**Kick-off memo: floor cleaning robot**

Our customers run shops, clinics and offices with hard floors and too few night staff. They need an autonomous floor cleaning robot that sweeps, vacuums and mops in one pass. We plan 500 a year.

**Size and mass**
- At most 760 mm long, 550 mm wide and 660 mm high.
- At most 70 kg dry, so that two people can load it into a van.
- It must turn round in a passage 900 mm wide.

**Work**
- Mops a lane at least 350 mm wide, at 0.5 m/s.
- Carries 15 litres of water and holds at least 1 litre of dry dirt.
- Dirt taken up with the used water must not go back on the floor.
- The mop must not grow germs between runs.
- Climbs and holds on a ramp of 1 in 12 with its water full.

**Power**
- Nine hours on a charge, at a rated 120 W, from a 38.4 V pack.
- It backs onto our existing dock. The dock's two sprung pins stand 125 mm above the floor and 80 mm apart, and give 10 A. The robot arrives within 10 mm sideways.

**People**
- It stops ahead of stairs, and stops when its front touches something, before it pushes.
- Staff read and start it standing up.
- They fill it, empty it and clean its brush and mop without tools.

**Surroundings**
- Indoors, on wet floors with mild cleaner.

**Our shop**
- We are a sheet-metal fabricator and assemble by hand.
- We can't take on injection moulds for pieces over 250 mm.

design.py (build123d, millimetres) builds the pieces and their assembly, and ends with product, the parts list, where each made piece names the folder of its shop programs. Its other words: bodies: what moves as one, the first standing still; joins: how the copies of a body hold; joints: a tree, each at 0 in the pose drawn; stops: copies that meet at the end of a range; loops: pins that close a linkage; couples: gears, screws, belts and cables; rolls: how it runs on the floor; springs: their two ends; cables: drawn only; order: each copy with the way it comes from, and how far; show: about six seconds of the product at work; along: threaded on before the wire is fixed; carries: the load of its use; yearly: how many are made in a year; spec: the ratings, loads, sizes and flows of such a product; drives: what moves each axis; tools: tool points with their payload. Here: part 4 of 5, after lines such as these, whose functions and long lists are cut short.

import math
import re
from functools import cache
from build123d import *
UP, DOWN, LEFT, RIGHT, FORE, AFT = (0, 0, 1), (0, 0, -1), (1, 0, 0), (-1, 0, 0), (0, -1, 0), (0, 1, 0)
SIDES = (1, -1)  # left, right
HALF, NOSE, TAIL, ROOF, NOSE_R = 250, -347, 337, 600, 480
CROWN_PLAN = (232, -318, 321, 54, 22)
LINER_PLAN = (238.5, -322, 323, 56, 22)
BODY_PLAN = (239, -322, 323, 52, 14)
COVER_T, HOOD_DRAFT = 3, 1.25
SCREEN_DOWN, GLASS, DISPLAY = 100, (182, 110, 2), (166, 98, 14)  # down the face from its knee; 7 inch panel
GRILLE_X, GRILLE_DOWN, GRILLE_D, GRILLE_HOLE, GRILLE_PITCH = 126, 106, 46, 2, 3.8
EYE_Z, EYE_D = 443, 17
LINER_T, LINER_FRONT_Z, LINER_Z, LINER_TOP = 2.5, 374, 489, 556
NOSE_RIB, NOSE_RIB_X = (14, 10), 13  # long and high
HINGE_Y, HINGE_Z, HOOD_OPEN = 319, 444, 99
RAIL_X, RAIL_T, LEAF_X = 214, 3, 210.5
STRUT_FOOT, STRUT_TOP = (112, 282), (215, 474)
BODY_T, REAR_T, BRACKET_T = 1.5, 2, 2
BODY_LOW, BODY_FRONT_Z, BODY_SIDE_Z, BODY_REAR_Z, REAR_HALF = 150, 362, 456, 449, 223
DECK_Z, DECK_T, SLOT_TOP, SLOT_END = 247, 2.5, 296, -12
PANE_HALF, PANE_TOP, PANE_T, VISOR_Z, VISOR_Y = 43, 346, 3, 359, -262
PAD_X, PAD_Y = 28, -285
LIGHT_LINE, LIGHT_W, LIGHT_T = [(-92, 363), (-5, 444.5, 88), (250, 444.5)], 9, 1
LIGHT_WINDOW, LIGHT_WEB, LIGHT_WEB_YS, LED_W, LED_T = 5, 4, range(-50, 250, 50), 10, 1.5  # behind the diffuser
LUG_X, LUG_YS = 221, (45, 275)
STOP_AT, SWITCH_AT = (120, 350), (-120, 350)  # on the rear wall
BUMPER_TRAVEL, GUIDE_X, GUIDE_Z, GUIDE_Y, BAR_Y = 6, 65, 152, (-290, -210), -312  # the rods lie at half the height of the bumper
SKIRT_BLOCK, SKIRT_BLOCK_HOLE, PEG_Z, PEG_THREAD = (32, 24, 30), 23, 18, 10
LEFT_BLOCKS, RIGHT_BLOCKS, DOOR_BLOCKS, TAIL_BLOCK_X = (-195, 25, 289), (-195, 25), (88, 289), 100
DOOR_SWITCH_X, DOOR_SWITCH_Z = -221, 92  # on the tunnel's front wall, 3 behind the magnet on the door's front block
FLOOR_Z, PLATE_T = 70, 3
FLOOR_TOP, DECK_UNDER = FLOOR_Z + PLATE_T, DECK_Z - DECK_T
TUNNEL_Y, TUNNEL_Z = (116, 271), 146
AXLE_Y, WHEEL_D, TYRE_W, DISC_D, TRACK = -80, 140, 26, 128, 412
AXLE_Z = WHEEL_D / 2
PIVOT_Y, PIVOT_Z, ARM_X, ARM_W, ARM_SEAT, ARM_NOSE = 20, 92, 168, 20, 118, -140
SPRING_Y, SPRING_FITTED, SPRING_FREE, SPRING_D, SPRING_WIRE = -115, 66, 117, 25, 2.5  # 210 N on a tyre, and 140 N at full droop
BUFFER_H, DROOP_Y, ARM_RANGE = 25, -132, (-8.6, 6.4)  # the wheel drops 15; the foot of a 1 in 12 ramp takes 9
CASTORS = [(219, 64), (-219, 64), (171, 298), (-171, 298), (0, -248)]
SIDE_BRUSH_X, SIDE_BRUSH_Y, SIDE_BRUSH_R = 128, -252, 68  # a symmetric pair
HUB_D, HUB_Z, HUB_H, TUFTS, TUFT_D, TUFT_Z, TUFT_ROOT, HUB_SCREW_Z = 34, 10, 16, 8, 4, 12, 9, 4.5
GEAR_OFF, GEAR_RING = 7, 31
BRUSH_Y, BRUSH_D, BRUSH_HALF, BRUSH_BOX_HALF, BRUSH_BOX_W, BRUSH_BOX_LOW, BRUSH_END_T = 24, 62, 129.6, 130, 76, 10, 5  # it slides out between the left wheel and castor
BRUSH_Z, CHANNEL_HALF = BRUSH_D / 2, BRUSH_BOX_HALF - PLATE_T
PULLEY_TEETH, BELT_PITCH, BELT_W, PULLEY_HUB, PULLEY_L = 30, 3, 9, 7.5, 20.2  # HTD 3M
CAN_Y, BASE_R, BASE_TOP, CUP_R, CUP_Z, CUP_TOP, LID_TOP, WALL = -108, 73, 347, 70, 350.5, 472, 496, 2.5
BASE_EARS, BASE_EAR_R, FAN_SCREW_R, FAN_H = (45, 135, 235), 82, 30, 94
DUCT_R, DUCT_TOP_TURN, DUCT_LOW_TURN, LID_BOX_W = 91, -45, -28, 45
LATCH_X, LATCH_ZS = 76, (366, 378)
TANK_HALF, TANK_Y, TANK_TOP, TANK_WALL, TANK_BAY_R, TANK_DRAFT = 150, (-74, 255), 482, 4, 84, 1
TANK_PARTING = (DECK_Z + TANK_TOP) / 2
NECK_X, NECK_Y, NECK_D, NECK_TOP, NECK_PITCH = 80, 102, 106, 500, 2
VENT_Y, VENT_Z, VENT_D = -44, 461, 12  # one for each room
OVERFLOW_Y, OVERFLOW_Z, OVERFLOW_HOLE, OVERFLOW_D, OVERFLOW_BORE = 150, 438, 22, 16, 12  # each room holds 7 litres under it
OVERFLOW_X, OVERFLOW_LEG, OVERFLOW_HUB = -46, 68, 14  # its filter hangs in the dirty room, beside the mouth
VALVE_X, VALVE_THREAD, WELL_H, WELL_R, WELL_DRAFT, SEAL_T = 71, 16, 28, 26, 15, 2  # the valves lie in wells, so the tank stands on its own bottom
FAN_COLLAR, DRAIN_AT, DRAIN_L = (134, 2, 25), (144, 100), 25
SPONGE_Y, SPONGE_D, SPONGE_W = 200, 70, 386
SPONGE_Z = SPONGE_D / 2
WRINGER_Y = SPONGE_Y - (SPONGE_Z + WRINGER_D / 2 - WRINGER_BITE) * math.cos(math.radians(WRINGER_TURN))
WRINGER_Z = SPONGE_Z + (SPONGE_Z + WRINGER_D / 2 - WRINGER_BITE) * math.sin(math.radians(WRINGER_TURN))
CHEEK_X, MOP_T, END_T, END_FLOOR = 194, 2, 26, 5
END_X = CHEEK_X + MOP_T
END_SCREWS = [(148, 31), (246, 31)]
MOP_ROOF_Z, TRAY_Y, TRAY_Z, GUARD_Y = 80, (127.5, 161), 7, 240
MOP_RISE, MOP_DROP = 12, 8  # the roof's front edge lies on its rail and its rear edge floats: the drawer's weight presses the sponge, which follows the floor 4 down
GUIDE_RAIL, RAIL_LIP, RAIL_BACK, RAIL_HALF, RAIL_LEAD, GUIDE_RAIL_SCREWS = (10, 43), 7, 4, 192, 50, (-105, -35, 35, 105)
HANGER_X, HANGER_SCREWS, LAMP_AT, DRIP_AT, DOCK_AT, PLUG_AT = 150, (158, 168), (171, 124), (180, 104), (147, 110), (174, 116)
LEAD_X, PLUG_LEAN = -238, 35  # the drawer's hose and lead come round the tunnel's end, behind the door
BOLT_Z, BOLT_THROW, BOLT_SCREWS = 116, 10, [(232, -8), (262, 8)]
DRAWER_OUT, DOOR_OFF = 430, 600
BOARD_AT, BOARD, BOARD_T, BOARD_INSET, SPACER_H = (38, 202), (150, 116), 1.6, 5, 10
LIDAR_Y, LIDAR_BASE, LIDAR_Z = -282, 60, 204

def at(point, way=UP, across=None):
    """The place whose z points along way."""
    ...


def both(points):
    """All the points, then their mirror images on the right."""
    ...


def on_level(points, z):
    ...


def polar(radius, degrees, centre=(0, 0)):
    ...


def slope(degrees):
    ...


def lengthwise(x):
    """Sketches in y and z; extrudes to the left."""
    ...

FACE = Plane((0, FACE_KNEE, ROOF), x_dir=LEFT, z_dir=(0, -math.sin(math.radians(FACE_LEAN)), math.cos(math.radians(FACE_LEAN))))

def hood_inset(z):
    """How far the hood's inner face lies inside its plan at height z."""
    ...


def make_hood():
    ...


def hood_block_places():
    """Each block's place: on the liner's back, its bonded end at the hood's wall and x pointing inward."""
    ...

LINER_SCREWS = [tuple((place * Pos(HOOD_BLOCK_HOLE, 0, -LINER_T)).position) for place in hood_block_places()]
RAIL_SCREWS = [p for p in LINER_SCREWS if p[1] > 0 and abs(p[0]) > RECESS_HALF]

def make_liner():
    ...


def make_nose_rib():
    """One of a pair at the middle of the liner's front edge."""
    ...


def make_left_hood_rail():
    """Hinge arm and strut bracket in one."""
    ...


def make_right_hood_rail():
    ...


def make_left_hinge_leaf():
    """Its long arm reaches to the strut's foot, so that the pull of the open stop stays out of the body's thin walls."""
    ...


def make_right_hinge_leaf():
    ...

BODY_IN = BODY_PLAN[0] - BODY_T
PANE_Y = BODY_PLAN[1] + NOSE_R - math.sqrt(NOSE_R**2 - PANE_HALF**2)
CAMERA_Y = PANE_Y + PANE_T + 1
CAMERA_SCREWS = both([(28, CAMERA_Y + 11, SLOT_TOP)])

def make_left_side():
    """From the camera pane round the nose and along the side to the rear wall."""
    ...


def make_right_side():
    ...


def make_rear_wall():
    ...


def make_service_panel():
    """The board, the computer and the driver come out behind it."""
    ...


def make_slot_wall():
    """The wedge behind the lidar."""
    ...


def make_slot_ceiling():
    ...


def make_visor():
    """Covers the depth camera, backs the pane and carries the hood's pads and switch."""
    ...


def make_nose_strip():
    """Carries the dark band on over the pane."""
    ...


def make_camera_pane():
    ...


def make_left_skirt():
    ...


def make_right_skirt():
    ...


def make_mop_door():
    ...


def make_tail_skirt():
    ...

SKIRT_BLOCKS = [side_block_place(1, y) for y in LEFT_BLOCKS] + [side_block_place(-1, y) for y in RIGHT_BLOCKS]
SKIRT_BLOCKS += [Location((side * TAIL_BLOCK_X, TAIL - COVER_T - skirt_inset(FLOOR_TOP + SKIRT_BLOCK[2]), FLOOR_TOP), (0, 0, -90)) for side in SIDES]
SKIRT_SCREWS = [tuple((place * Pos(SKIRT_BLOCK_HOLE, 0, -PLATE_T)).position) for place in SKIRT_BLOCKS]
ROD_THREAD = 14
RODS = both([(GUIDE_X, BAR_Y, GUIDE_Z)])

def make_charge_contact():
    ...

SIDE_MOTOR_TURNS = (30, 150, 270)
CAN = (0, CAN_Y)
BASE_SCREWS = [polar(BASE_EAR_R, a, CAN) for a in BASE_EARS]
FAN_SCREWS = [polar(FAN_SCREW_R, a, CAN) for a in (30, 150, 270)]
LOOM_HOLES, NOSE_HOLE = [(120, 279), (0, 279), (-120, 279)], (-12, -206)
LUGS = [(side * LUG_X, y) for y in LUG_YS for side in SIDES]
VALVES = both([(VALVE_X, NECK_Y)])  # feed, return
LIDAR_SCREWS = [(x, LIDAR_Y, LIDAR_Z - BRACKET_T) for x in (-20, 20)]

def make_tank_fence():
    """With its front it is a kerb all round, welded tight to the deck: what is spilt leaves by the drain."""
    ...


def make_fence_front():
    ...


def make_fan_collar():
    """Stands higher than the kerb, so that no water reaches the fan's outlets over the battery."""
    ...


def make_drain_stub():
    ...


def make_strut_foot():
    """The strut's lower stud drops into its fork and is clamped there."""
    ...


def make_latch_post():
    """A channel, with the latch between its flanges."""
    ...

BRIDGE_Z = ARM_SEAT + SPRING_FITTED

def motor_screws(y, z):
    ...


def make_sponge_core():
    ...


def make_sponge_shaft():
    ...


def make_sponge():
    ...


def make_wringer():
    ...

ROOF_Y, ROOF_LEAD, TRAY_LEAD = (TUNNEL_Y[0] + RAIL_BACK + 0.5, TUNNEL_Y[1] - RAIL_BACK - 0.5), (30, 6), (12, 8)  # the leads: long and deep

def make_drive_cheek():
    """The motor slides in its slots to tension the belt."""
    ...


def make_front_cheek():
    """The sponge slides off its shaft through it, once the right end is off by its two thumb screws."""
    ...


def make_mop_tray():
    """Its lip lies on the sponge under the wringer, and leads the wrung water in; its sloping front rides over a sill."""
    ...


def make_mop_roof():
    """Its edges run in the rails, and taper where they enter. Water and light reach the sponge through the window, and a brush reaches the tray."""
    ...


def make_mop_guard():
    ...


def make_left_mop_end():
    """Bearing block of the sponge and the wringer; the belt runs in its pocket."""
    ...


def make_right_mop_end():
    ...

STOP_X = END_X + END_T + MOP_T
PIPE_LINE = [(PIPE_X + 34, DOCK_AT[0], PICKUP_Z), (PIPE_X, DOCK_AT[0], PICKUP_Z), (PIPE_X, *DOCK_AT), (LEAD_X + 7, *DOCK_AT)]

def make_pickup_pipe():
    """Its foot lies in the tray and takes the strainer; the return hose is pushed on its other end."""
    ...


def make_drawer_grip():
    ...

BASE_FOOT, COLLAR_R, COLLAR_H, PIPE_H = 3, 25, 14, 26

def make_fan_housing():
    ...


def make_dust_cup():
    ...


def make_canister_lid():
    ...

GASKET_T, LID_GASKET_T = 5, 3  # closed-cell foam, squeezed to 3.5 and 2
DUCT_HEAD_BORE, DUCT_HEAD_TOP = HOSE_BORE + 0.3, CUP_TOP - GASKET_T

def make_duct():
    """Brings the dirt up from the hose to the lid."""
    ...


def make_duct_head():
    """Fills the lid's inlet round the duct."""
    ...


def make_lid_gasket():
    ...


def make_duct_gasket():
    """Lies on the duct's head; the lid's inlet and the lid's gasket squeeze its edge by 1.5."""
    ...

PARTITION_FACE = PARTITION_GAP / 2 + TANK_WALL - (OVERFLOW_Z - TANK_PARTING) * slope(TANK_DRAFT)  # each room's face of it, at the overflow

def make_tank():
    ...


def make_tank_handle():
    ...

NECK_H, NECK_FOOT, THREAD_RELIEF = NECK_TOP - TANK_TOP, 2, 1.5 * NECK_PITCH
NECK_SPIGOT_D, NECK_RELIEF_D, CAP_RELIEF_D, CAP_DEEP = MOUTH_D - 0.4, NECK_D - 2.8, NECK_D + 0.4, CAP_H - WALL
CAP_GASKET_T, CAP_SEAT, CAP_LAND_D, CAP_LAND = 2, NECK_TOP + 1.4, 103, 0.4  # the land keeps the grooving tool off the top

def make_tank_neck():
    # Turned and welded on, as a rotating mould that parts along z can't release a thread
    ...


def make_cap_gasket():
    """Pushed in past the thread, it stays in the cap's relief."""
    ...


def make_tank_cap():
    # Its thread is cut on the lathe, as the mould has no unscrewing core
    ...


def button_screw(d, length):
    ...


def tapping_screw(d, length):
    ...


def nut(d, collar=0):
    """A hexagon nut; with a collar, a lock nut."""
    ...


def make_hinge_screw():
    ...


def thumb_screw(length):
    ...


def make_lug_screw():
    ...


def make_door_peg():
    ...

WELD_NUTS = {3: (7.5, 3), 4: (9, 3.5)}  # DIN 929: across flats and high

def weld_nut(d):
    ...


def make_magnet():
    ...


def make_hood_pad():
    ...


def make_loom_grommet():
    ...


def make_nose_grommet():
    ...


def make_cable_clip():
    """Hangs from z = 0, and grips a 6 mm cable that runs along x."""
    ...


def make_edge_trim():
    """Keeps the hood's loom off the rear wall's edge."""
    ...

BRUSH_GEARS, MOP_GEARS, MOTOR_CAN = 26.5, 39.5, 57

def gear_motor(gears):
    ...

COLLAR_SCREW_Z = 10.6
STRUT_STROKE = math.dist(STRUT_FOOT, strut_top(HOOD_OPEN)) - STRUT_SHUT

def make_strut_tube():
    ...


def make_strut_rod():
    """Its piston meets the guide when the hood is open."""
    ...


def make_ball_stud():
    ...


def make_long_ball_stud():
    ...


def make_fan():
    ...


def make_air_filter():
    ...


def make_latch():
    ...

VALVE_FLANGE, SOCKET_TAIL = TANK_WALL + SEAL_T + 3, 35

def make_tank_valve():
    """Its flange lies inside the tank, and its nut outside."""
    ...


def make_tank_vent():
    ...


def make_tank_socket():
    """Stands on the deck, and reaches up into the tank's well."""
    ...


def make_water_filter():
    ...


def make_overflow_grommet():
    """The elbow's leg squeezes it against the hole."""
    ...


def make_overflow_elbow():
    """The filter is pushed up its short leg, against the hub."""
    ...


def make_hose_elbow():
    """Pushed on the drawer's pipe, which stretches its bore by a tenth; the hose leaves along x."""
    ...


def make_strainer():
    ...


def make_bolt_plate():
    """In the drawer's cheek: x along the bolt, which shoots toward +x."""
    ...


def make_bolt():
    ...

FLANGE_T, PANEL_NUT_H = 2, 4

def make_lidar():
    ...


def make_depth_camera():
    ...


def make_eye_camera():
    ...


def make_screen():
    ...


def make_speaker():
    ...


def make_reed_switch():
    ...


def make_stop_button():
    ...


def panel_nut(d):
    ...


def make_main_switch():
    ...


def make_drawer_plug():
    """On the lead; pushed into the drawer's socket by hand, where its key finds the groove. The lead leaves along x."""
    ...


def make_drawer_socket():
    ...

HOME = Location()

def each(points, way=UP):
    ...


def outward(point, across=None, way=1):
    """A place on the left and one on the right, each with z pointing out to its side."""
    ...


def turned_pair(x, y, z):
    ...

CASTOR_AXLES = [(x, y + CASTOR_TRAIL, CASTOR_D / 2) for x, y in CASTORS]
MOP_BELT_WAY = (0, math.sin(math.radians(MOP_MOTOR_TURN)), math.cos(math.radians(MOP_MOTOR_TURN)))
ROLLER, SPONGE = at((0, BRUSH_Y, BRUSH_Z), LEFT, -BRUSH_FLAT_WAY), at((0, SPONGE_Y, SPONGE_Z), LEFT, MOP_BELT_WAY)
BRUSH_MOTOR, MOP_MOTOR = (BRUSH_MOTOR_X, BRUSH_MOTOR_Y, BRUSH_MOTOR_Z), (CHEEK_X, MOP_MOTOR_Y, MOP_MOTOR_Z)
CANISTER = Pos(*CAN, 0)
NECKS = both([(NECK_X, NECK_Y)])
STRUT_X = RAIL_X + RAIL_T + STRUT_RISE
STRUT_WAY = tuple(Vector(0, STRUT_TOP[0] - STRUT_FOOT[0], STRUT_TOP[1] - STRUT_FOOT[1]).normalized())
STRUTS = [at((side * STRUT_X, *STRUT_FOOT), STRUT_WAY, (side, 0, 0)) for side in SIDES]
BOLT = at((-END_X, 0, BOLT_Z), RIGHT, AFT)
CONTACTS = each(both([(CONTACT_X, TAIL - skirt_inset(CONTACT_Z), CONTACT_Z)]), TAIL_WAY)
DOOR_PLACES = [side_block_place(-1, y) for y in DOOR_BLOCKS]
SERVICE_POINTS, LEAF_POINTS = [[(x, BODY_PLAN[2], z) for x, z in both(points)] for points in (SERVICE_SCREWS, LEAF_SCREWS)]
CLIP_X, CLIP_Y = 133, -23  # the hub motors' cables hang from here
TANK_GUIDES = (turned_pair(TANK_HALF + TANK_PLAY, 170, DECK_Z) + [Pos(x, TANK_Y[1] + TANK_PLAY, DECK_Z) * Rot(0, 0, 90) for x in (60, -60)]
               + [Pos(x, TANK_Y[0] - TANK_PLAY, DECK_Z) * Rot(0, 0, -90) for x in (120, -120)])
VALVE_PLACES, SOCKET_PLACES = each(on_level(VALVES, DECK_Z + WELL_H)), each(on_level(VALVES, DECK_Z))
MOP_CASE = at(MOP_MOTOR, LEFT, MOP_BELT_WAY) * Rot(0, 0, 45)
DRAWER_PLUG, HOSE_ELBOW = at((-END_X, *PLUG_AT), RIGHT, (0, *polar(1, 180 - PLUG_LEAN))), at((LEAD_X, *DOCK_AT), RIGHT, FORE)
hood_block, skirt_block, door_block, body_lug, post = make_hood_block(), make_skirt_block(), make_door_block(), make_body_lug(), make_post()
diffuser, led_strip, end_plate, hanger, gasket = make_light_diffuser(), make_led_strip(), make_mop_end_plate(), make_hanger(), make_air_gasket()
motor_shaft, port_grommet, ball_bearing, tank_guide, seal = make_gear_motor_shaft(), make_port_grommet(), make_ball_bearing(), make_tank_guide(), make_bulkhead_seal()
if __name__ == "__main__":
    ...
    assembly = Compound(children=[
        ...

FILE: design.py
        HOME * make_tank_fence(),  # Tank fence-1
        HOME * make_fence_front(),  # Fence front-1
        *[place * tank_guide for place in TANK_GUIDES],  # Tank guide
        Pos(*CAN, DECK_Z) * make_fan_collar(),  # Fan collar-1
        Pos(*DRAIN_AT, DECK_Z - DRAIN_L) * make_drain_stub(),  # Drain stub-1
        *[place * make_strut_foot() for place in turned_pair(LEAF_X, STRUT_FOOT[0], DECK_Z)],  # Strut foot
        *[place * make_latch_post() for place in turned_pair(LATCH_X, CAN_Y, DECK_Z)],  # Latch post
        Pos(0, LIDAR_Y, LIDAR_Z) * make_lidar(),  # Lidar-1
        *[place * button_screw(3, 6) for place in each(LIDAR_SCREWS, DOWN)],  # Lidar screw
        *[Pos(*point, DECK_Z) * make_loom_grommet() for point in LOOM_HOLES],  # Loom grommet
        Pos(*NOSE_HOLE, DECK_Z) * make_nose_grommet(),  # Nose grommet-1
        *[place * make_tank_socket() for place in SOCKET_PLACES],  # Tank socket
        *[place * seal for place in SOCKET_PLACES + [place * Pos(0, 0, TANK_WALL) for place in VALVE_PLACES]],  # Bulkhead seal
        *[place * panel_nut(VALVE_THREAD) for z in (DECK_UNDER, DECK_Z + WELL_H) for place in each(on_level(VALVES, z), DOWN)],  # Bulkhead nut
        *[at(point, UP, AFT) * make_cable_clip() for point in both([(CLIP_X, CLIP_Y, DECK_UNDER)])],  # Cable clip
        Pos(*CAN, DECK_Z) * make_fan(),  # Fan-1
        *[place * button_screw(4, 12) for place in each(on_level(FAN_SCREWS, DECK_UNDER), DOWN)],  # Fan screw

        *[Pos(*CAN, z) * gasket for z in (DECK_Z + FAN_H, BASE_TOP)],  # Air gasket
        CANISTER * make_fan_housing(),  # Fan housing-1
        *[place * button_screw(4, 8) for place in each(on_level(BASE_SCREWS, DECK_Z + BASE_FOOT))],  # Housing screw
        CANISTER * make_duct(),  # Duct-1
        CANISTER * make_duct_head(),  # Duct head-1
        Pos(*CAN, DUCT_HEAD_TOP) * Rot(0, 0, DUCT_TOP_TURN) * make_duct_gasket(),  # Duct gasket-1
        CANISTER * make_dust_cup(),  # Dust cup-1
        Pos(*CAN, CUP_Z + WALL) * make_air_filter(),  # Air filter-1
        CANISTER * make_canister_lid(),  # Canister lid-1
        Pos(*CAN, CUP_TOP - LID_GASKET_T) * make_lid_gasket(),  # Lid gasket-1
        *[place * make_latch() for place in turned_pair(LATCH_X + PLATE_T, CAN_Y, 0)],  # Latch
        *[place * button_screw(3, 5) for z in LATCH_ZS for place in outward((LATCH_X + PLATE_T + 1.5, CAN_Y, z))],  # Latch screw
        HOME * make_tank(),  # Tank-1
        Pos(0, NECK_Y, TANK_TOP) * make_tank_handle(),  # Tank handle-1
        *[Pos(*point, TANK_TOP) * make_tank_neck() for point in NECKS],  # Tank neck
        *[Pos(*point, CAP_SEAT - CAP_GASKET_T) * make_cap_gasket() for point in NECKS],  # Cap gasket
        *[Pos(*point, CAP_SEAT) * make_tank_cap() for point in NECKS],  # Tank cap
        *[place * make_tank_vent() for place in outward((TANK_HALF - (VENT_Z - TANK_PARTING) * slope(TANK_DRAFT), VENT_Y, VENT_Z))],  # Tank vent
        *[place * make_tank_valve() for place in VALVE_PLACES],  # Tank valve
        VALVE_PLACES[0] * Pos(0, 0, VALVE_FLANGE) * make_water_filter(),  # Water filter-1
        *[place * make_overflow_grommet() for place in outward((PARTITION_FACE, OVERFLOW_Y, OVERFLOW_Z))],  # Overflow grommet
        Pos(OVERFLOW_X, OVERFLOW_Y, OVERFLOW_Z) * make_overflow_elbow(),  # Overflow elbow-1
        at((OVERFLOW_X, OVERFLOW_Y, OVERFLOW_Z - OVERFLOW_HUB), DOWN) * make_water_filter(),  # Water filter-2

        HOME * make_left_side(),  # Left side-1
        HOME * make_right_side(),  # Right side-1
        HOME * make_rear_wall(),  # Rear wall-1
        HOME * make_service_panel(),  # Service panel-1
        *[at(point, AFT) * Pos(0, 0, BODY_T) * button_screw(4, 6) for point in SERVICE_POINTS],  # Panel screw
        Pos(0, BODY_PLAN[2] - REAR_T / 2, BODY_REAR_Z) * make_edge_trim(),  # Edge trim-1
        HOME * make_slot_wall(),  # Slot wall-1
        HOME * make_slot_ceiling(),  # Slot ceiling-1
        HOME * make_visor(),  # Visor-1
        HOME * make_nose_strip(),  # Nose strip-1
        *[place * body_lug for y in LUG_YS for place in turned_pair(LUG_X, y, DECK_Z)],  # Body lug
        *[place * make_lug_screw() for place in each(on_level(LUGS, DECK_Z + BRACKET_T))],  # Lug screw
        Pos(0, CAMERA_Y, SLOT_TOP + BODY_T) * make_depth_camera(),  # Depth camera-1
        *[place * button_screw(3, 6) for place in each(CAMERA_SCREWS, DOWN)],  # Camera screw
        at((0, PANE_Y - 0.1, SLOT_TOP), FORE, LEFT) * make_camera_pane(),  # Camera pane-1
        *[place * make_hood_pad() for place in each(both([(PAD_X, PAD_Y, VISOR_Z)]))],  # Hood pad
        *[place * nut(4, 1.8) for place in each(both([(PAD_X, PAD_Y, VISOR_Z - BRACKET_T)]), DOWN)],  # Pad nut
        Pos(0, PAD_Y, VISOR_Z) * make_reed_switch(),  # Hood switch-1
        *[Location(lengthwise(x)) * diffuser for x in (BODY_PLAN[0], -BODY_PLAN[0] - LIGHT_T)],  # Light diffuser
        *[Location(lengthwise(x)) * led_strip for x in (BODY_IN - LED_T, -BODY_IN)],  # LED strip
        at((STOP_AT[0], BODY_PLAN[2], STOP_AT[1]), AFT) * make_stop_button(),  # Stop button-1
        at((STOP_AT[0], BODY_PLAN[2] - REAR_T, STOP_AT[1]), FORE) * panel_nut(16),  # Stop button nut-1
        at((SWITCH_AT[0], BODY_PLAN[2], SWITCH_AT[1]), AFT) * make_main_switch(),  # Main switch-1
        at((SWITCH_AT[0], BODY_PLAN[2] - REAR_T, SWITCH_AT[1]), FORE) * panel_nut(20),  # Main switch nut-1

        *[place * make_strut_tube() for place in STRUTS],  # Strut tube
        *[place * make_strut_rod() for place in STRUTS],  # Strut rod
        *[place * make_ball_stud() for place in outward((RAIL_X + RAIL_T, *STRUT_TOP))],  # Ball stud
        *[place * make_long_ball_stud() for place in outward((LEAF_X + PLATE_T, *STRUT_FOOT))],  # Long ball stud
        *[place * nut(8, 2.4) for point in ((LEAF_X - PLATE_T, *STRUT_FOOT), (RAIL_X, *STRUT_TOP)) for place in outward(point, way=-1)],  # Stud nut
        HOME * make_hood(),  # Hood-1
        FACE * Pos(0, -SCREEN_DOWN, 0) * make_screen(),  # Screen-1
        *[FACE * Pos(side * GRILLE_X, -GRILLE_DOWN, -COVER_T) * make_speaker() for side in SIDES],  # Speaker
        at((0, CROWN_PLAN[1] + hood_inset(EYE_Z) - COVER_T, EYE_Z), FORE) * make_eye_camera(),  # Eye camera-1
        *[place * hood_block for place in hood_block_places()],  # Hood block
        HOME * make_liner(),  # Liner-1
        *[at(point, LEFT, AFT) * make_nose_rib() for point in both([(NOSE_RIB_X, LINER_PLAN[1] + 0.5, LINER_FRONT_Z)])],  # Nose rib
        HOME * make_left_hood_rail(),  # Left hood rail-1
        HOME * make_right_hood_rail(),  # Right hood rail-1
        *[at((x, y, z - RAIL_T * ((x, y, z) in RAIL_SCREWS)), DOWN) * tapping_screw(4.2, 19) for x, y, z in LINER_SCREWS],  # Liner screw
        Pos(0, PAD_Y, LINER_FRONT_Z - 3) * make_magnet(),  # Hood magnet-1
        HOME * make_left_hinge_leaf(),  # Left hinge leaf-1
        HOME * make_right_hinge_leaf(),  # Right hinge leaf-1
        *[place * make_hinge_screw() for place in outward((RAIL_X, HINGE_Y, HINGE_Z), way=-1)],  # Hinge screw
        *[place * nut(5) for place in outward((RAIL_X + RAIL_T, HINGE_Y, HINGE_Z))],  # Hinge nut
        *[place * button_screw(5, 8) for place in each(LEAF_POINTS, AFT)],  # Leaf screw

        HOME * make_left_skirt(),  # Left skirt-1
        HOME * make_right_skirt(),  # Right skirt-1
        HOME * make_tail_skirt(),  # Tail skirt-1
        *[place * skirt_block for place in SKIRT_BLOCKS],  # Skirt block
        *[place * tapping_screw(4.2, 19) for place in each(SKIRT_SCREWS, DOWN)],  # Skirt screw
        *[place * make_charge_contact() for place in CONTACTS],  # Charge contact
        *[place * Pos(0, 0, -COVER_T) * Rot(180, 0, 0) * nut(6, 1.8) for place in CONTACTS],  # Contact nut
        HOME * make_mop_door(),  # Mop door-1
        *[place * door_block for place in DOOR_PLACES],  # Door block
        at((DOOR_SWITCH_X, DOOR_BLOCKS[0] + SKIRT_BLOCK[1] / 2, DOOR_SWITCH_Z), AFT) * make_magnet(),  # Door magnet-1
        *[place * at((SKIRT_BLOCK[0], 0, PEG_Z), LEFT) * make_door_peg() for place in DOOR_PLACES],  # Door peg

        HOME * make_mop_roof(),  # Mop roof-1
        HOME * make_mop_tray(),  # Mop tray-1
        HOME * make_mop_guard(),  # Mop guard-1
        HOME * make_drive_cheek(),  # Drive cheek-1
        HOME * make_front_cheek(),  # Front cheek-1
        HOME * make_pickup_pipe(),  # Pickup pipe-1
        at(PIPE_LINE[0], LEFT) * make_strainer(),  # Strainer-1
        HOSE_ELBOW * make_hose_elbow(),  # Hose elbow-1
        HOME * make_drawer_grip(),  # Drawer grip-1
        DRAWER_PLUG * make_drawer_socket(),  # Drawer socket-1
        at((-CHEEK_X, *PLUG_AT), LEFT, AFT) * panel_nut(14),  # Plug nut-1
        DRAWER_PLUG * make_drawer_plug(),  # Drawer plug-1
        BOLT * make_bolt_plate(),  # Bolt plate-1
        BOLT * make_bolt(),  # Bolt-1
        *[at((-END_X - 1, y, BOLT_Z + z), RIGHT) * button_screw(3, 6) for y, z in BOLT_SCREWS],  # Bolt screw
        *[at((-CHEEK_X, y, BOLT_Z + z), LEFT) * weld_nut(3) for y, z in BOLT_SCREWS],  # Weld nut M3
        SPONGE * make_sponge_core(),  # Sponge core-1
        SPONGE * make_sponge(),  # Sponge-1
        SPONGE * make_sponge_shaft(),  # Sponge shaft-1
        at((0, WRINGER_Y, WRINGER_Z), LEFT) * make_wringer(),  # Wringer-1
        HOME * make_left_mop_end(),  # Left mop end-1
        HOME * make_right_mop_end(),  # Right mop end-1
        *[Location(lengthwise(x)) * end_plate for x in (END_X + END_T, -END_X - END_T - MOP_T)],  # Mop end plate
        *[place * weld_nut(4) for point in END_SCREWS for place in outward((CHEEK_X, *point), way=-1)],  # Weld nut M4
        *[at((STOP_X, *point), LEFT) * button_screw(4, 35) for point in END_SCREWS],  # End screw
        *[at((-STOP_X, *point), RIGHT) * thumb_screw(35) for point in END_SCREWS],  # Mop thumb screw
        MOP_CASE * gear_motor(MOP_GEARS),  # Mop motor-1
        at(MOP_MOTOR, LEFT, MOP_BELT_WAY) * motor_shaft,  # Mop motor shaft-1
    ])


# ---------------------------------------------------------------- pieces

WHITE, BLACK, DARK, GREY, STEEL, RUBBER = "#f3f3f3 plastic", "#1e1f21 plastic", "#2b2c2f paint", "#8c9096 plastic", "stainless steel", "#2b2c2f rubber"

MADE = {
    ("ABS", WHITE): ["Hood", "Bumper", "Left skirt", "Right skirt", "Mop door", "Tail skirt", "Hood block", "Skirt block", "Door block", "Bumper bar", "Nose rib"],
    ("ABS", BLACK): ["Liner"],
    ("ABS", "#5c5f63 plastic"): ["Fan housing", "Canister lid", "Duct head"],
    ("ABS", "#d4d6d8 plastic"): ["Dust cup"],
    ("HDPE", "#e4e6e6 plastic"): ["Tank", "Tank handle", "Tank neck"],
    ("PP", GREY): ["Tank cap"],
    ("acetal (POM)", BLACK): ["Brush hub", "Bumper guide", "Drawer rail", "Left mop end", "Right mop end"],
    ("acrylic", "#17181a plastic"): ["Camera pane"],
    ("acrylic", "#9fe0f7 plastic"): ["Light diffuser"],
    ("rubber EPDM", RUBBER): ["Bumper strip", "Brush lip"],
    ("foam", "#26272a foam"): ["Air gasket", "Lid gasket", "Duct gasket", "Cap gasket"],
    ("foam", "#4a4d52 foam"): ["Sponge"],
    ("mild steel S235", DARK): ["Chassis", "Pan rim", "Underpan", "Brush channel", "Brush end", "Air spigot", "Motor bracket", "Pivot fork", "Lidar cradle", "Tank fence", "Strut foot", "Latch post", "Duct",
                                "Throat wall", "Brush front", "Brush frame", "Brush cap", "Guide stool", "Drawer stop", "Door lug", "Fence front", "Tank guide", "Fan collar", "Drain stub"],
    ("structural steel S355", DARK): ["Deck", "Spring bridge", "Axle cap", "Left hood rail", "Right hood rail", "Left hinge leaf", "Right hinge leaf"],
    ("steel DC01", DARK): ["Left side", "Right side", "Rear wall", "Service panel", "Slot wall", "Slot ceiling", "Visor", "Nose strip", "Body lug"],
    ("stainless steel 304", DARK): ["Mop end plate"],
    ("stainless steel 304", STEEL): ["Mop roof", "Mop tray", "Mop guard", "Drive cheek", "Front cheek", "Pickup pipe", "Drawer grip", "Hanger", "Drip bar", "Bumper spring"],
    ("stainless steel 303", STEEL): ["Brush shaft", "Sponge shaft", "Wringer", "Bumper rod"],
    ("aluminium 6061-T6", "aluminium"): ["Post", "Wheel arm"],
    ("aluminium 6063-T6", "aluminium"): ["Brush core", "Sponge core"],
    ("spring steel", "zinc steel"): ["Wheel spring"],
    ("brass C360", "nickel"): ["Charge contact"],
    ("FR4", "green plastic"): ["Controller board"],
}

# Machine screws that have no lock nut go in with medium threadlocker.
STANDARD = {
    "TAPPING 2.9x9.5": ["Rail screw"], "TAPPING 4.2x19": ["Liner screw", "Skirt screw"],
    "ISO7380 M3x5": ["Side motor screw", "Latch screw", "Hanger screw", "Unit screw"], "ISO7380 M3x6": ["Beam screw", "Board screw", "Lidar screw", "Camera screw", "Bolt screw"], "ISO7380 M3x8": ["Motor screw"],
    "ISO7380 M4x6": ["Panel screw"], "ISO7380 M4x8": ["Housing screw", "Brush end screw"], "ISO7380 M4x10": ["Bearing screw"], "ISO7380 M4x12": ["Fan screw"],
    "ISO7380 M4x35": ["End screw"], "ISO7380 M5x6": ["Bracket screw"], "ISO7380 M5x8": ["Battery screw", "Leaf screw"], "ISO7380 M6x16": ["Post screw"],
    "ISO4762 M4x40": ["Guide screw"], "ISO4762 M6x16": ["Bridge screw"], "ISO4762 M6x25": ["Cap screw"], "ISO4026 M3x3": ["Collar screw"], "ISO4026 M4x6": ["Pulley screw"], "ISO4026 M4x10": ["Hub screw"],
    "ISO4032 M5": ["Hinge nut"], "ISO10511 M4": ["Pad nut"], "ISO7040 M6": ["Bridge nut", "Buffer nut", "Contact nut"], "ISO7040 M8": ["Pivot nut", "Stud nut"], "ISO7040 M10": ["Castor nut"],
    "CLINCH M4": ["Clinch nut M4"], "CLINCH M5": ["Clinch nut M5"],
    "DIN6799 6": ["Rod clip"], "MAGNET 10x3": ["Hood magnet", "Door magnet"], "FOOT 10x3": ["Droop pad"],
}
WET = ["Side motor screw", "Hub screw", "Bracket screw", "Brush end screw", "Bearing screw", "Collar screw", "Pulley screw", "Motor screw", "Hanger screw", "Bolt screw", "End screw"]  # stainless
COARSE = {3: 0.5, 4: 0.7, 5: 0.8, 6: 1, 8: 1.25, 10: 1.5}


def thread(male, d, start, end, pitch=None, spot=(0, 0)):
    return {"male": male, "d": d, "pitch": pitch or COARSE[d], "from": [*spot, start], "to": [*spot, end]}


def bought(what, material, finish, grams, *threads):
    return {"bought": what, "material": material, "finish": finish, "grams": grams, **({"threads": list(threads)} if threads else {})}


HUB_MOTOR = "hub servo motor 5.5 inch, 36 V 150 W, with Hall sensors, 1024-line encoder and a spring-applied brake of 6 N m, 24 V 5 W"
CASTOR = "swivel castor 50 mm, 40 kg, M10 stem"
SIDE_MOTOR = "spur gear motor 37 mm, 24 V 6 W, 200 rpm, 0.18 N m"
BRUSH_DRIVE = "planetary gear motor 36 mm, 24 V 30 W, 1100 rpm, 0.2 N m"
MOP_DRIVE = "planetary gear motor 36 mm, 24 V 30 W, 110 rpm, 1.5 N m"
BEARING_UNIT = "flange bearing unit KFL08, sealed, with locking collar"
GAS_STRUT = "gas spring 6/15, 45 N, with end damping, 10 mm ball ends and M8 studs of class 8.8"  # both give 12 N m against the shut hood's 14
BARREL_BOLT = "stainless barrel bolt 42 mm with detent"
STOP_BUTTON = "emergency stop button 16 mm, latching, 48 V 3 A"
GEAR_FACE = [thread(False, 3, 0, -7, spot=p) for p in motor_screws(0, 0)]

BOUGHT = {
    "Hub stator": bought(HUB_MOTOR, "steel", "zinc steel", 1400),
    "Hub rotor": bought(HUB_MOTOR, "aluminium", "#dcdde0 paint", 1250),
    "Hub tyre": bought(HUB_MOTOR, "polyurethane", BLACK, 90),
    "Castor head": bought(CASTOR, "steel", "zinc steel", 50, thread(True, 10, 0, 15)),
    "Castor fork": bought(CASTOR, "steel", "chrome", 95),
    "Castor wheel": bought(CASTOR, "polyurethane", BLACK, 35),
    "Side motor": bought(SIDE_MOTOR, "steel", "zinc steel", 153, *[thread(False, 3, 0, -4, spot=polar(GEAR_RING / 2, a, (0, -GEAR_OFF))) for a in SIDE_MOTOR_TURNS]),
    "Side motor shaft": bought(SIDE_MOTOR, "steel", "steel", 7),
    "Brush motor": bought(BRUSH_DRIVE, "steel", "zinc steel", 337, *GEAR_FACE),
    "Brush motor shaft": bought(BRUSH_DRIVE, "steel", "steel", 11),
    "Mop motor": bought(MOP_DRIVE, "steel", "zinc steel", 397, *GEAR_FACE),
    "Mop motor shaft": bought(MOP_DRIVE, "steel", "steel", 11),
    "Pulley": bought("timing pulley HTD 3M, 30 teeth, 9 wide, bore 8", "aluminium", "aluminium", 25, {"male": False, "d": 4, "pitch": 0.7, "from": [10, 0, PULLEY_HUB / 2], "to": [4, 0, PULLEY_HUB / 2]}),
    "Belt": bought("timing belt HTD 270-3M-9", "rubber CR", "black rubber", 6),
    "Mop belt": bought("timing belt HTD 240-3M-9", "rubber CR", "black rubber", 5),
    "Ball bearing": bought("flanged ball bearing F688-2RS, stainless, sealed", "stainless steel", STEEL, 4),
    **{f"{name} thumb screw": bought(f"knurled thumb screw M4 x {length}, A2", "stainless steel", STEEL, grams, thread(True, 4, 0, -length)) for name, length, grams in (("Brush", 8, 8), ("Mop", 35, 11))},
    "Lug screw": bought("flanged button screw ISO 7380-2 M4 x 8", "steel", "blackened steel", 1.5, thread(True, 4, 0, -8)),
    "Door peg": bought("panel peg 6 mm with an M4 stud, pulls out at 25 N", "stainless steel", STEEL, 5, thread(True, 4, 0, -PEG_THREAD)),
    "Door grommet": bought("grommet 6 in 10", "rubber EPDM", "black rubber", 0.5),
    "Bearing housing": bought(BEARING_UNIT, "zinc", "zinc", 22),
    "Bearing insert": bought(BEARING_UNIT, "steel", "steel", 12, {"male": False, "d": 3, "pitch": 0.5, "from": [0, 7, COLLAR_SCREW_Z], "to": [0, 4, COLLAR_SCREW_Z]}),
    "Strip brush": bought("nylon strip brush, 24 high, cut to 259", "PA6", BLACK, 22),
    "Tuft": bought("nylon bristle tuft 4 mm with a barbed ferrule", "PA6", "#c4c6c8 plastic", 0.6),
    "Pivot screw": bought("shoulder screw ISO 7379 10 x 30, M8", "steel", "blackened steel", 33, thread(True, 8, 0, -13)),
    "Hinge screw": bought("shoulder screw 6 x 4, M5", "stainless steel", STEEL, 4, thread(True, 5, 0, -8)),
    "Pivot bush": bought("flanged sintered bush 10 x 16 x 8", "sintered bronze", "bronze", 10),
    "Spring buffer": bought("rubber buffer 15 x 25, M6 stud", "rubber NR", "black rubber", 8, thread(True, 6, 0, -12)),
    "Hood pad": bought("rubber buffer 15 x 15, M4 stud", "rubber NR", "black rubber", 5, thread(True, 4, 0, -8)),
    "Strut tube": bought(GAS_STRUT, "steel", "black paint", 95),
    "Strut rod": bought(GAS_STRUT, "steel", "chrome", 38),
    "Ball stud": bought(GAS_STRUT, "steel", "zinc steel", 13, thread(True, 8, 0, -14)),
    "Long ball stud": bought(GAS_STRUT, "steel", "zinc steel", 18, thread(True, 8, 0, -17)),
    "Fan": bought("brushless suction fan 24 V 45 W, 2.3 kPa, with its own driver", "PA6-GF30", BLACK, 520, *[thread(False, 4, 0, 11, spot=(x, y - CAN_Y)) for x, y in FAN_SCREWS]),
    "Air filter": bought("pleated filter cartridge 82 x 80 with rubber ends", "felt", "white", 45),
    "Air hose": bought("corrugated suction hose, 32 bore, with push-on cuffs", "TPU", GREY, 65),
    "Hose joiner": bought("hose joiner 32 mm", "PP", BLACK, 7),
    "Air elbow": bought("rubber elbow 90 degrees for 32 mm tube", "rubber EPDM", "black rubber", 28),
    "Latch": bought("stainless toggle latch with a long hook", "stainless steel", STEEL, 40),
    "Tank valve": bought("bulkhead tank valve 12 mm, self-closing, M16", "PP", GREY, 8, thread(True, VALVE_THREAD, TANK_WALL, -7, 1)),
    "Bulkhead seal": bought("flat seal 16 x 30 x 2.5", "rubber EPDM", "black rubber", 1.5),
    "Tank vent": bought("push-in breather with a membrane and a 30 mbar relief lip, for a 12 mm hole", "rubber EPDM", "black rubber", 1),
    "Tank socket": bought("bulkhead coupling socket 12 mm with O-rings, M16", "acetal (POM)", GREY, 12, thread(True, VALVE_THREAD, 0, -12, 1)),
    "Water filter": bought("pleated water filter cartridge 56 x 110 with an O-ring socket", "PP", "white plastic", 45),
    "Overflow grommet": bought("tank grommet for 16 mm pipe in a 22 mm hole", "rubber EPDM", "black rubber", 3),
    "Overflow elbow": bought("stem elbow 16 mm with one long leg", "PP", GREY, 10),
    "Hose elbow": bought("push-on elbow for 8 mm tube", "rubber EPDM", "black rubber", 4),
    "Strainer": bought("push-on suction strainer for 8 mm tube, 0.3 mm mesh", "TPE", GREY, 5),
    "Flow sensor": bought("turbine flow sensor 0.05 to 1 l/min, 24 V", "acetal (POM)", "white plastic", 30),
    "Bar plug": bought("tube end plug 6 mm", "rubber EPDM", "black rubber", 0.3),
    "Pump": bought("diaphragm water pump 24 V 5 W, 0.5 l/min, with a sprung check valve of 0.1 bar", "PP", BLACK, 130),
    "Bolt plate": bought(BARREL_BOLT, "stainless steel", STEEL, 11),
    "Bolt": bought(BARREL_BOLT, "stainless steel", STEEL, 9),
    "Battery": bought("lithium iron phosphate battery pack 38.4 V 25 Ah with protection board, thermistor, 40 A fuse and a diode-blocked charge port", "steel", "black paint", 9000),
    "Wheel driver": bought("dual hub servo driver 24 to 48 V, 2 x 15 A, CAN, with an enable input and two brake outputs", "aluminium", "black paint", 400),
    "Computer": bought("fanless navigation computer 12 V 15 W with Wi-Fi, CAN and audio", "aluminium", "aluminium", 420),
    "Converter 24 V": bought("DC-DC converter 24 V 15 A, input 30 to 60 V, current limited", "aluminium", "aluminium", 300),
    "Converter 12 V": bought("DC-DC converter 12 V 5 A, input 30 to 60 V, current limited", "aluminium", "aluminium", 90),
    "Contactor": bought("DC contactor 60 V 50 A, 36 V 2 W coil", "PBT-GF30", BLACK, 140),
    "Lamp ballast": bought("UVC lamp ballast 24 V 16 W", "ABS V0", GREY, 70),
    "UV lamp": bought("UVC lamp T5 16 W, four pins at one end", "glass", "clear", 45),
    "Lamp socket": bought("four-pin lamp socket G10q", "PBT-GF30", "white plastic", 5),
    "Lidar": bought("2D lidar 25 m, 270 degrees, 12 V 4 W", "PC", "#17181a plastic", 190, *[thread(False, 3, 0, 6, spot=(x, 0)) for x, _, _ in LIDAR_SCREWS]),
    "Depth camera": bought("depth camera module, USB, 5 V 2 W", "aluminium", "black paint", 70, *[thread(False, 3, 0, 6, spot=(x, y - CAMERA_Y)) for x, y, _ in CAMERA_SCREWS]),
    "Eye camera": bought("camera module, USB, 5 V 1 W", "ABS", "#3a3b3e plastic", 12),
    "Screen": bought("touch screen 7 inch, 1024 x 600, 12 V 5 W, with cover glass", "glass", "#141416 plastic", 310),
    "Speaker": bought("loudspeaker 53 mm, 4 ohm 3 W", "steel", BLACK, 42),
    "LED strip": bought("flexible blue LED strip 24 V 2 W, self-adhesive", "PET", "#9fe0f7 plastic", 7),
    "Drop sensor": bought("diffuse optical sensor M12, 24 V", "brass", "nickel", 22, thread(True, 12, 0, -12, 1)),
    "Beam switch": bought("slotted optical switch 13 mm, 24 V", "PBT-GF30", BLACK, 6),
    **{name: bought("reed switch 48 V 0.5 A in an adhesive case", "ABS", BLACK, 5) for name in ("Hood switch", "Door switch")},
    "Stop button": bought(STOP_BUTTON, "PA6", "#c0281e plastic", 16, thread(True, 16, 0, -12, 1)),
    **{name: bought(f"panel nut M{d} x 1", "PA6", BLACK, 1, thread(False, d, 0, PANEL_NUT_H, 1)) for name, d in (("Stop button nut", 16), ("Main switch nut", 20), ("Plug nut", 14), ("Sensor nut", 12), ("Bulkhead nut", VALVE_THREAD))},
    **{f"Weld nut M{d}": bought(f"weld nut DIN 929 M{d}, A2", "stainless steel", STEEL, grams, thread(False, d, 0, WELD_NUTS[d][1])) for d, grams in ((3, 0.9), (4, 1.5))},
    "Cable clip": bought("self-adhesive standoff clip for 6 mm cable", "PA6", BLACK, 2),
    "Edge trim": bought("edge trim for 2 mm sheet, cut to 80", "rubber EPDM", "black rubber", 2),
    "Main switch": bought("rocker switch with a thermal circuit breaker, M20, two poles, 48 V 20 A", "PA6", BLACK, 6, thread(True, 20, 0, -12, 1)),
    "Drawer plug": bought("keyed push-pull angle plug, four poles, sealed, 24 V 5 A", "PA6", BLACK, 10),
    "Drawer socket": bought("keyed push-pull panel socket, four poles, sealed, 24 V 5 A", "PA6", BLACK, 6, thread(True, 14, 0, -10, 1)),
    "Spacer": bought("hexagon standoff M3 x 10, male and female", "brass", "brass", 2, thread(True, 3, 0, -5), thread(False, 3, SPACER_H, SPACER_H - 7)),
    "Lamp grommet": bought("grommet 15 in 20", "silicone", "white rubber", 1),
    "Loom grommet": bought("grommet 24 in 30", "rubber EPDM", "black rubber", 3),
    "Nose grommet": bought("grommet 14 in 18", "rubber EPDM", "black rubber", 1),
    "Port grommet": bought("grommet 9 in 13", "rubber EPDM", "black rubber", 1),
}

PIECES = {name: {"folder": name.lower().replace(" ", "_"), "material": material, "finish": finish} for (material, finish), names in MADE.items() for name in names}
PIECES |= {name: {"bought": size + " A2" * (name in WET)} for size, names in STANDARD.items() for name in names} | BOUGHT
PIECES["Bumper rod"]["threads"] = [thread(True, 6, -2, -ROD_THREAD)]
PIECES["Bumper bar"]["threads"] = [{"male": False, "d": 6, "pitch": 1, "from": [x, y, z], "to": [x, y - ROD_THREAD - 2, z]} for x, y, z in RODS]
PIECES["Tank neck"]["threads"] = [thread(True, NECK_D, NECK_H, NECK_FOOT + THREAD_RELIEF, NECK_PITCH)]
PIECES["Tank cap"]["threads"] = [thread(False, NECK_D, -CAP_LAND - THREAD_RELIEF, -CAP_DEEP, NECK_PITCH)]


# ---------------------------------------------------------------- bodies, joins and joints

def copies(name, first, last=None):
    """Copies 1 to first, or first to last."""
    return [f"{name}-{k}" for k in (range(1, first + 1) if last is None else range(first, last + 1))]


def one(*names, k=1):
    return [f"{name}-{k}" for name in names]


def fasten(how, base, others):
    return [[other, base, how] for other in others]


def pairs(how, first, second):
    return [[a, b, how] for a, b in zip(first, second)]


HANDED = [(1, "left", 1), (2, "right", -1)]
DRAWER_FRAME = one("Mop roof", "Mop tray", "Mop guard", "Drive cheek", "Front cheek", "Pickup pipe", "Drawer grip")
HOOD_BLOCKS = len(LINER_SCREWS)
CHASSIS_NUTS, STOOL_NUTS, DECK_NUTS, WALL_NUTS = copies("Clinch nut M5", 4), copies("Clinch nut M4", 4), copies("Clinch nut M4", 5, 11), copies("Clinch nut M4", 12, 15)
DECK_WELDED = one("Tank fence", "Duct", "Fan collar", "Drain stub") + copies("Strut foot", 2) + copies("Latch post", 2)
LEAF_NUTS = {1: copies("Clinch nut M5", 5, 6), 2: copies("Clinch nut M5", 7, 8)}

BODIES = {
    "frame": ["Chassis-1"],
    "bumper": one("Bumper", "Bumper strip", "Bumper bar") + copies("Bumper rod", 2) + copies("Rod clip", 2),
    "hood": one("Hood", "Screen", "Eye camera", "Liner", "Left hood rail", "Right hood rail", "Hood magnet") + copies("Speaker", 2) + copies("Nose rib", 2) + copies("Hood block", HOOD_BLOCKS) + copies("Liner screw", HOOD_BLOCKS)
    + copies("Hinge screw", 2) + copies("Hinge nut", 2) + copies("Ball stud", 2) + copies("Stud nut", 3, 4),
    "roller": one("Brush shaft", "Brush core", "Pulley", "Pulley screw", "Bearing insert", "Collar screw") + copies("Strip brush", 4),
    "brush rotor": ["Brush motor shaft-1", "Pulley-2", "Pulley screw-2"],
    "door": ["Mop door-1", "Door magnet-1"] + copies("Door block", 2) + copies("Door peg", 2),
    "drawer": DRAWER_FRAME + one("Drawer socket", "Plug nut", "Strainer", "Bolt plate", "Left mop end", "Right mop end", "Mop motor", "Mop belt") + copies("Weld nut M4", 4) + copies("Weld nut M3", 2)
    + copies("Bolt screw", 2) + copies("Mop end plate", 2) + copies("End screw", 2) + copies("Mop thumb screw", 2) + copies("Motor screw", 5, 6) + copies("Ball bearing", 4),
    "drawer plug": ["Drawer plug-1"],
    "hose elbow": ["Hose elbow-1"],
    "bolt": ["Bolt-1"],
    "sponge": one("Sponge shaft", "Sponge core", "Sponge") + one("Pulley", "Pulley screw", k=3),
    "mop rotor": ["Mop motor shaft-1", "Pulley-4", "Pulley screw-4"],
    "wringer": ["Wringer-1"],
}
for k, hand, side in HANDED:
    BODIES[f"{hand} arm"] = one("Wheel arm", "Hub stator", "Axle cap", "Spring buffer", k=k) + copies("Pivot bush", 2 * k - 1, 2 * k) + copies("Cap screw", 2 * k - 1, 2 * k)
    BODIES[f"{hand} wheel"] = one("Hub rotor", "Hub tyre", k=k)
    BODIES[f"{hand} side brush"] = one("Side motor shaft", "Brush hub", "Hub screw", k=k) + copies("Tuft", TUFTS * (k - 1) + 1, TUFTS * k)
    BODIES[f"{hand} strut"], BODIES[f"{hand} strut rod"] = one("Strut tube", k=k), one("Strut rod", k=k)
for k in range(1, len(CASTORS) + 1):
    BODIES[f"castor {k}"], BODIES[f"castor wheel {k}"] = one("Castor fork", k=k), one("Castor wheel", k=k)

JOINS = [
    *fasten("weld", "Chassis-1", one("Pan rim", "Throat wall", "Brush front", "Air spigot", "Drawer stop") + [c for name in ("Pivot fork", "Brush frame", "Guide stool", "Door lug") for c in copies(name, 2)]),
    *fasten("press", "Chassis-1", CHASSIS_NUTS), *pairs("press", STOOL_NUTS, ["Guide stool-1"] * 2 + ["Guide stool-2"] * 2), *pairs("press", copies("Door grommet", 2), copies("Door lug", 2)),
    *pairs("press", copies("Ball bearing", 5), one("Left mop end", "Right mop end") * 2 + ["Brush cap-1"]),
    *fasten("weld", "Brush channel-1", ["Throat wall-1"] + copies("Brush frame", 2)), ["Underpan-1", "Pan rim-1", "weld"], ["Brush lip-1", "Brush channel-1", "glue"],
    *fasten("weld", "Drip bar-1", copies("Hanger", 2)), ["Bar plug-1", "Drip bar-1", "press"], ["Strainer-1", "Pickup pipe-1", "press"],
    *fasten("press", "UV lamp-1", copies("Lamp grommet", 2) + ["Lamp socket-1"]), *pairs("press", copies("Lamp grommet", 2), copies("Hanger", 2)), *fasten("glue", "Chassis-1", copies("Droop pad", 2) + ["Door switch-1"]),
    *pairs("press", copies("Pivot bush", 4), ["Wheel arm-1"] * 2 + ["Wheel arm-2"] * 2),
    *pairs("press", copies("Tuft", 2 * TUFTS), ["Brush hub-1"] * TUFTS + ["Brush hub-2"] * TUFTS),
    *fasten("glue", "Bumper-1", one("Bumper strip", "Bumper bar")),
    *fasten("weld", "Deck-1", DECK_WELDED + one("Lidar cradle", "Fence front") + copies("Tank guide", len(TANK_GUIDES))), ["Fence front-1", "Tank fence-1", "weld"],
    *fasten("press", "Deck-1", DECK_NUTS), *fasten("glue", "Deck-1", copies("Cable clip", 2)),
    *fasten("press", "Air hose-1", one("Air spigot", "Hose joiner")), *fasten("press", "Air elbow-1", one("Hose joiner", "Duct")), *fasten("glue", "Duct head-1", one("Duct", "Duct gasket")),
    ["Air gasket-1", "Fan-1", "glue"], ["Air gasket-2", "Fan housing-1", "glue"], ["Lid gasket-1", "Canister lid-1", "glue"], ["Air filter-1", "Dust cup-1", "press"],
    ["Dust cup-1", "Air gasket-2", "rests"],  # both latches clamp the lid on the cup and the cup on this gasket
    ["Tank-1", "Deck-1", "rests"], *fasten("weld", "Tank-1", ["Tank handle-1"] + copies("Tank neck", 2)),  # hot-plate welds
    *fasten("press", "Tank-1", copies("Tank vent", 2) + copies("Overflow grommet", 2)), *fasten("press", "Overflow elbow-1", copies("Overflow grommet", 2)),
    *pairs("press", copies("Water filter", 2), one("Tank valve", "Overflow elbow")),  # the water passes each filter from outside, which holds it on
    *pairs("press", copies("Cap gasket", 2), copies("Tank cap", 2)),
    *fasten("press", "Rear wall-1", WALL_NUTS), ["Edge trim-1", "Rear wall-1", "clamp"], *fasten("press", "Left hinge leaf-1", LEAF_NUTS[1]), *fasten("press", "Right hinge leaf-1", LEAF_NUTS[2]),
    *[[side, other, "weld"] for side in one("Left side", "Right side") for other in one("Rear wall", "Slot wall", "Slot ceiling", "Nose strip")], *fasten("weld", "Slot ceiling-1", one("Slot wall", "Visor")),
    *pairs("weld", copies("Body lug", 4), one("Left side", "Right side") * 2), *fasten("glue", "Visor-1", one("Camera pane", "Hood switch")),
    *pairs("glue", copies("Light diffuser", 2), one("Left side", "Right side")), *pairs("glue", copies("LED strip", 2), one("Left side", "Right side")),
    *fasten("glue", "Hood-1", one("Screen", "Eye camera") + copies("Speaker", 2) + copies("Hood block", HOOD_BLOCKS)), *fasten("glue", "Liner-1", ["Hood magnet-1"] + copies("Nose rib", 2)),
    *pairs("glue", copies("Skirt block", 7), ["Left skirt-1"] * 3 + ["Right skirt-1"] * 2 + ["Tail skirt-1"] * 2),
    *fasten("glue", "Mop door-1", copies("Door block", 2)), ["Door magnet-1", "Door block-1", "glue"],
    *[[end, other, "weld"] for end in one("Drive cheek", "Front cheek") for other in one("Mop roof", "Mop tray", "Mop guard")],
    ["Pickup pipe-1", "Front cheek-1", "weld"], ["Drawer grip-1", "Front cheek-1", "weld"], ["Sponge-1", "Sponge core-1", "glue"],
    *pairs("weld", copies("Weld nut M4", 4), one("Drive cheek", "Front cheek") * 2), *fasten("weld", "Front cheek-1", copies("Weld nut M3", 2)),
]


def hinge(name, on, point, axis, **more):
    return {"name": name, "type": "hinge", "on": on, "moves": name, "at": point, "axis": axis, **more}


def slide(name, on, point, axis, travel, **more):
    return {**hinge(name, on, point, axis, **more), "type": "slide", "range": [0, travel]}


FLOAT_Y = TUNNEL_Y[0] + (RAIL_BACK + GUIDE_RAIL[0]) / 2  # the drawer tips about its front rail
FLOAT_RANGE = [round(math.degrees(math.asin(move / (ROOF_Y[1] - FLOAT_Y))), 1) for move in (-MOP_RISE, MOP_DROP)]

JOINTS = [
    slide("bumper", "frame", (0, BAR_Y, GUIDE_Z), AFT, BUMPER_TRAVEL),  # it also swings 1.5 degrees either way when a corner is struck
    hinge("hood", "frame", (0, HINGE_Y, HINGE_Z), RIGHT, range=[0, HOOD_OPEN], holds_by=["Strut tube-1", "Strut rod-1"]),  # the struts carry it above 20 degrees; below, it sinks shut with 0.3 J
    hinge("roller", "frame", (0, BRUSH_Y, BRUSH_Z), LEFT),  # sweeps back against the lip, and up into the throat
    hinge("brush rotor", "frame", BRUSH_MOTOR, LEFT),
    slide("door", "frame", (-HALF, SPONGE_Y, FLOOR_TOP), RIGHT, DOOR_OFF, loose=True),  # two pegs hold it in their grommets
    {**hinge("drawer", "frame", (0, FLOAT_Y, MOP_ROOF_Z), RIGHT, comes_out=True, after={"bolt": BOLT_THROW}, holds_by="load"),  # it lies on the floor by its sponge
     "type": "turn-slide", "range": {"slide": [0, DRAWER_OUT], "turn": FLOAT_RANGE}},
    slide("drawer plug", "drawer", (-END_X, *PLUG_AT), RIGHT, 20, loose=True, after={"door": DOOR_OFF}),
    slide("hose elbow", "drawer", (LEAD_X, *DOCK_AT), RIGHT, 20, loose=True, after={"door": DOOR_OFF}),
    slide("bolt", "drawer", (-END_X - 4, TUNNEL_Y[1], BOLT_Z), FORE, BOLT_THROW, holds_by=["Bolt-1", "Bolt plate-1"]),
    hinge("sponge", "drawer", (0, SPONGE_Y, SPONGE_Z), RIGHT),  # scrubs against the travel, and rises to the wringer
    hinge("mop rotor", "drawer", MOP_MOTOR, RIGHT),
    hinge("wringer", "drawer", (0, WRINGER_Y, WRINGER_Z), RIGHT),
]
STOPS = [
    {"joint": "bumper", "at": 0, "between": ["Rod clip-1", "Bumper guide-1"]}, {"joint": "bumper", "at": BUMPER_TRAVEL, "between": ["Bumper rod-1", "Bumper guide-1"]},
    {"joint": "hood", "at": 0, "between": ["Liner-1", "Hood pad-1"]}, {"joint": "hood", "at": HOOD_OPEN, "between": ["Strut rod-1", "Strut tube-1"]},
    {"joint": "drawer.slide", "at": 0, "between": ["Mop end plate-1", "Drawer stop-1"]}, *[{"joint": "drawer.turn", "at": end, "between": ["Mop roof-1", "Drawer rail-2"]} for end in FLOAT_RANGE],
    *[{"joint": "bolt", "at": end, "between": ["Bolt-1", "Bolt plate-1"]} for end in (0, BOLT_THROW)],
]
LOOPS, SPRINGS = [], []
for k, hand, side in HANDED:
    JOINTS += [
        hinge(f"{hand} arm", "frame", (side * ARM_X, PIVOT_Y, PIVOT_Z), RIGHT, range=ARM_RANGE),  # the wheel follows the floor into a dip
        hinge(f"{hand} wheel", f"{hand} arm", (side * TRACK / 2, AXLE_Y, AXLE_Z), LEFT),
        hinge(f"{hand} side brush", "frame", (side * SIDE_BRUSH_X, SIDE_BRUSH_Y, HUB_Z), (0, 0, -side)),
        hinge(f"{hand} strut", "frame", (side * STRUT_X, *STRUT_FOOT), RIGHT),
        slide(f"{hand} strut rod", f"{hand} strut", (side * STRUT_X, *STRUT_FOOT), STRUT_WAY, STRUT_STROKE),
    ]
    STOPS += [{"joint": f"{hand} arm", "at": ARM_RANGE[0], "between": one("Wheel arm", "Droop pad", k=k)}, {"joint": f"{hand} arm", "at": ARM_RANGE[1], "between": [f"Spring buffer-{k}", f"Spring buffer-{k + 2}"]}]
    LOOPS += [{"between": [f"{hand} strut rod", "hood"], "at": (side * STRUT_X, *STRUT_TOP), "axis": LEFT}]
    SPRINGS += [{"copy": f"Wheel spring-{k}", "from": [f"{hand} arm", (side * ARM_X, SPRING_Y, ARM_SEAT)], "to": ["frame", (side * ARM_X, SPRING_Y, BRIDGE_Z)]},
                {"copy": f"Bumper spring-{k}", "from": ["bumper", (side * GUIDE_X, BAR_Y, GUIDE_Z)], "to": ["frame", (side * GUIDE_X, GUIDE_Y[0], GUIDE_Z)]}]
for k, (castor, axle) in enumerate(zip(CASTORS, CASTOR_AXLES), 1):
    JOINTS += [hinge(f"castor {k}", "frame", (*castor, FLOOR_Z), UP), hinge(f"castor wheel {k}", f"castor {k}", axle, LEFT)]


# ---------------------------------------------------------------- order of assembly

def put(names, way=UP, travel=60, **more):
    return {"put": names if isinstance(names, list) else [names], "from": way, "travel": travel, **more}


def from_sides(left, right, travel=60, way=1):
    return [put(left, (way, 0, 0), travel), put(right, (-way, 0, 0), travel)]


def sides(*names, travel=60, way=1):
    """Copy 1 from the left and copy 2 from the right."""
    return from_sides(one(*names), one(*names, k=2), travel, way)


def via(names, *path):
    return {"put": names, "path": path}


def through_neck(name, *path):
    """A piece of the overflow: path takes it into line with its room's neck."""
    return via([name], *path, (0, NECK_Y - OVERFLOW_Y, 0), (0, 0, 260))


def group(name, first, steps, way=UP, travel=200):
    """Built aside on its first piece, then fitted as one."""
    return [{"group": name, "steps": [{"put": [first]}, *steps]}, put("@" + name, way, travel)]
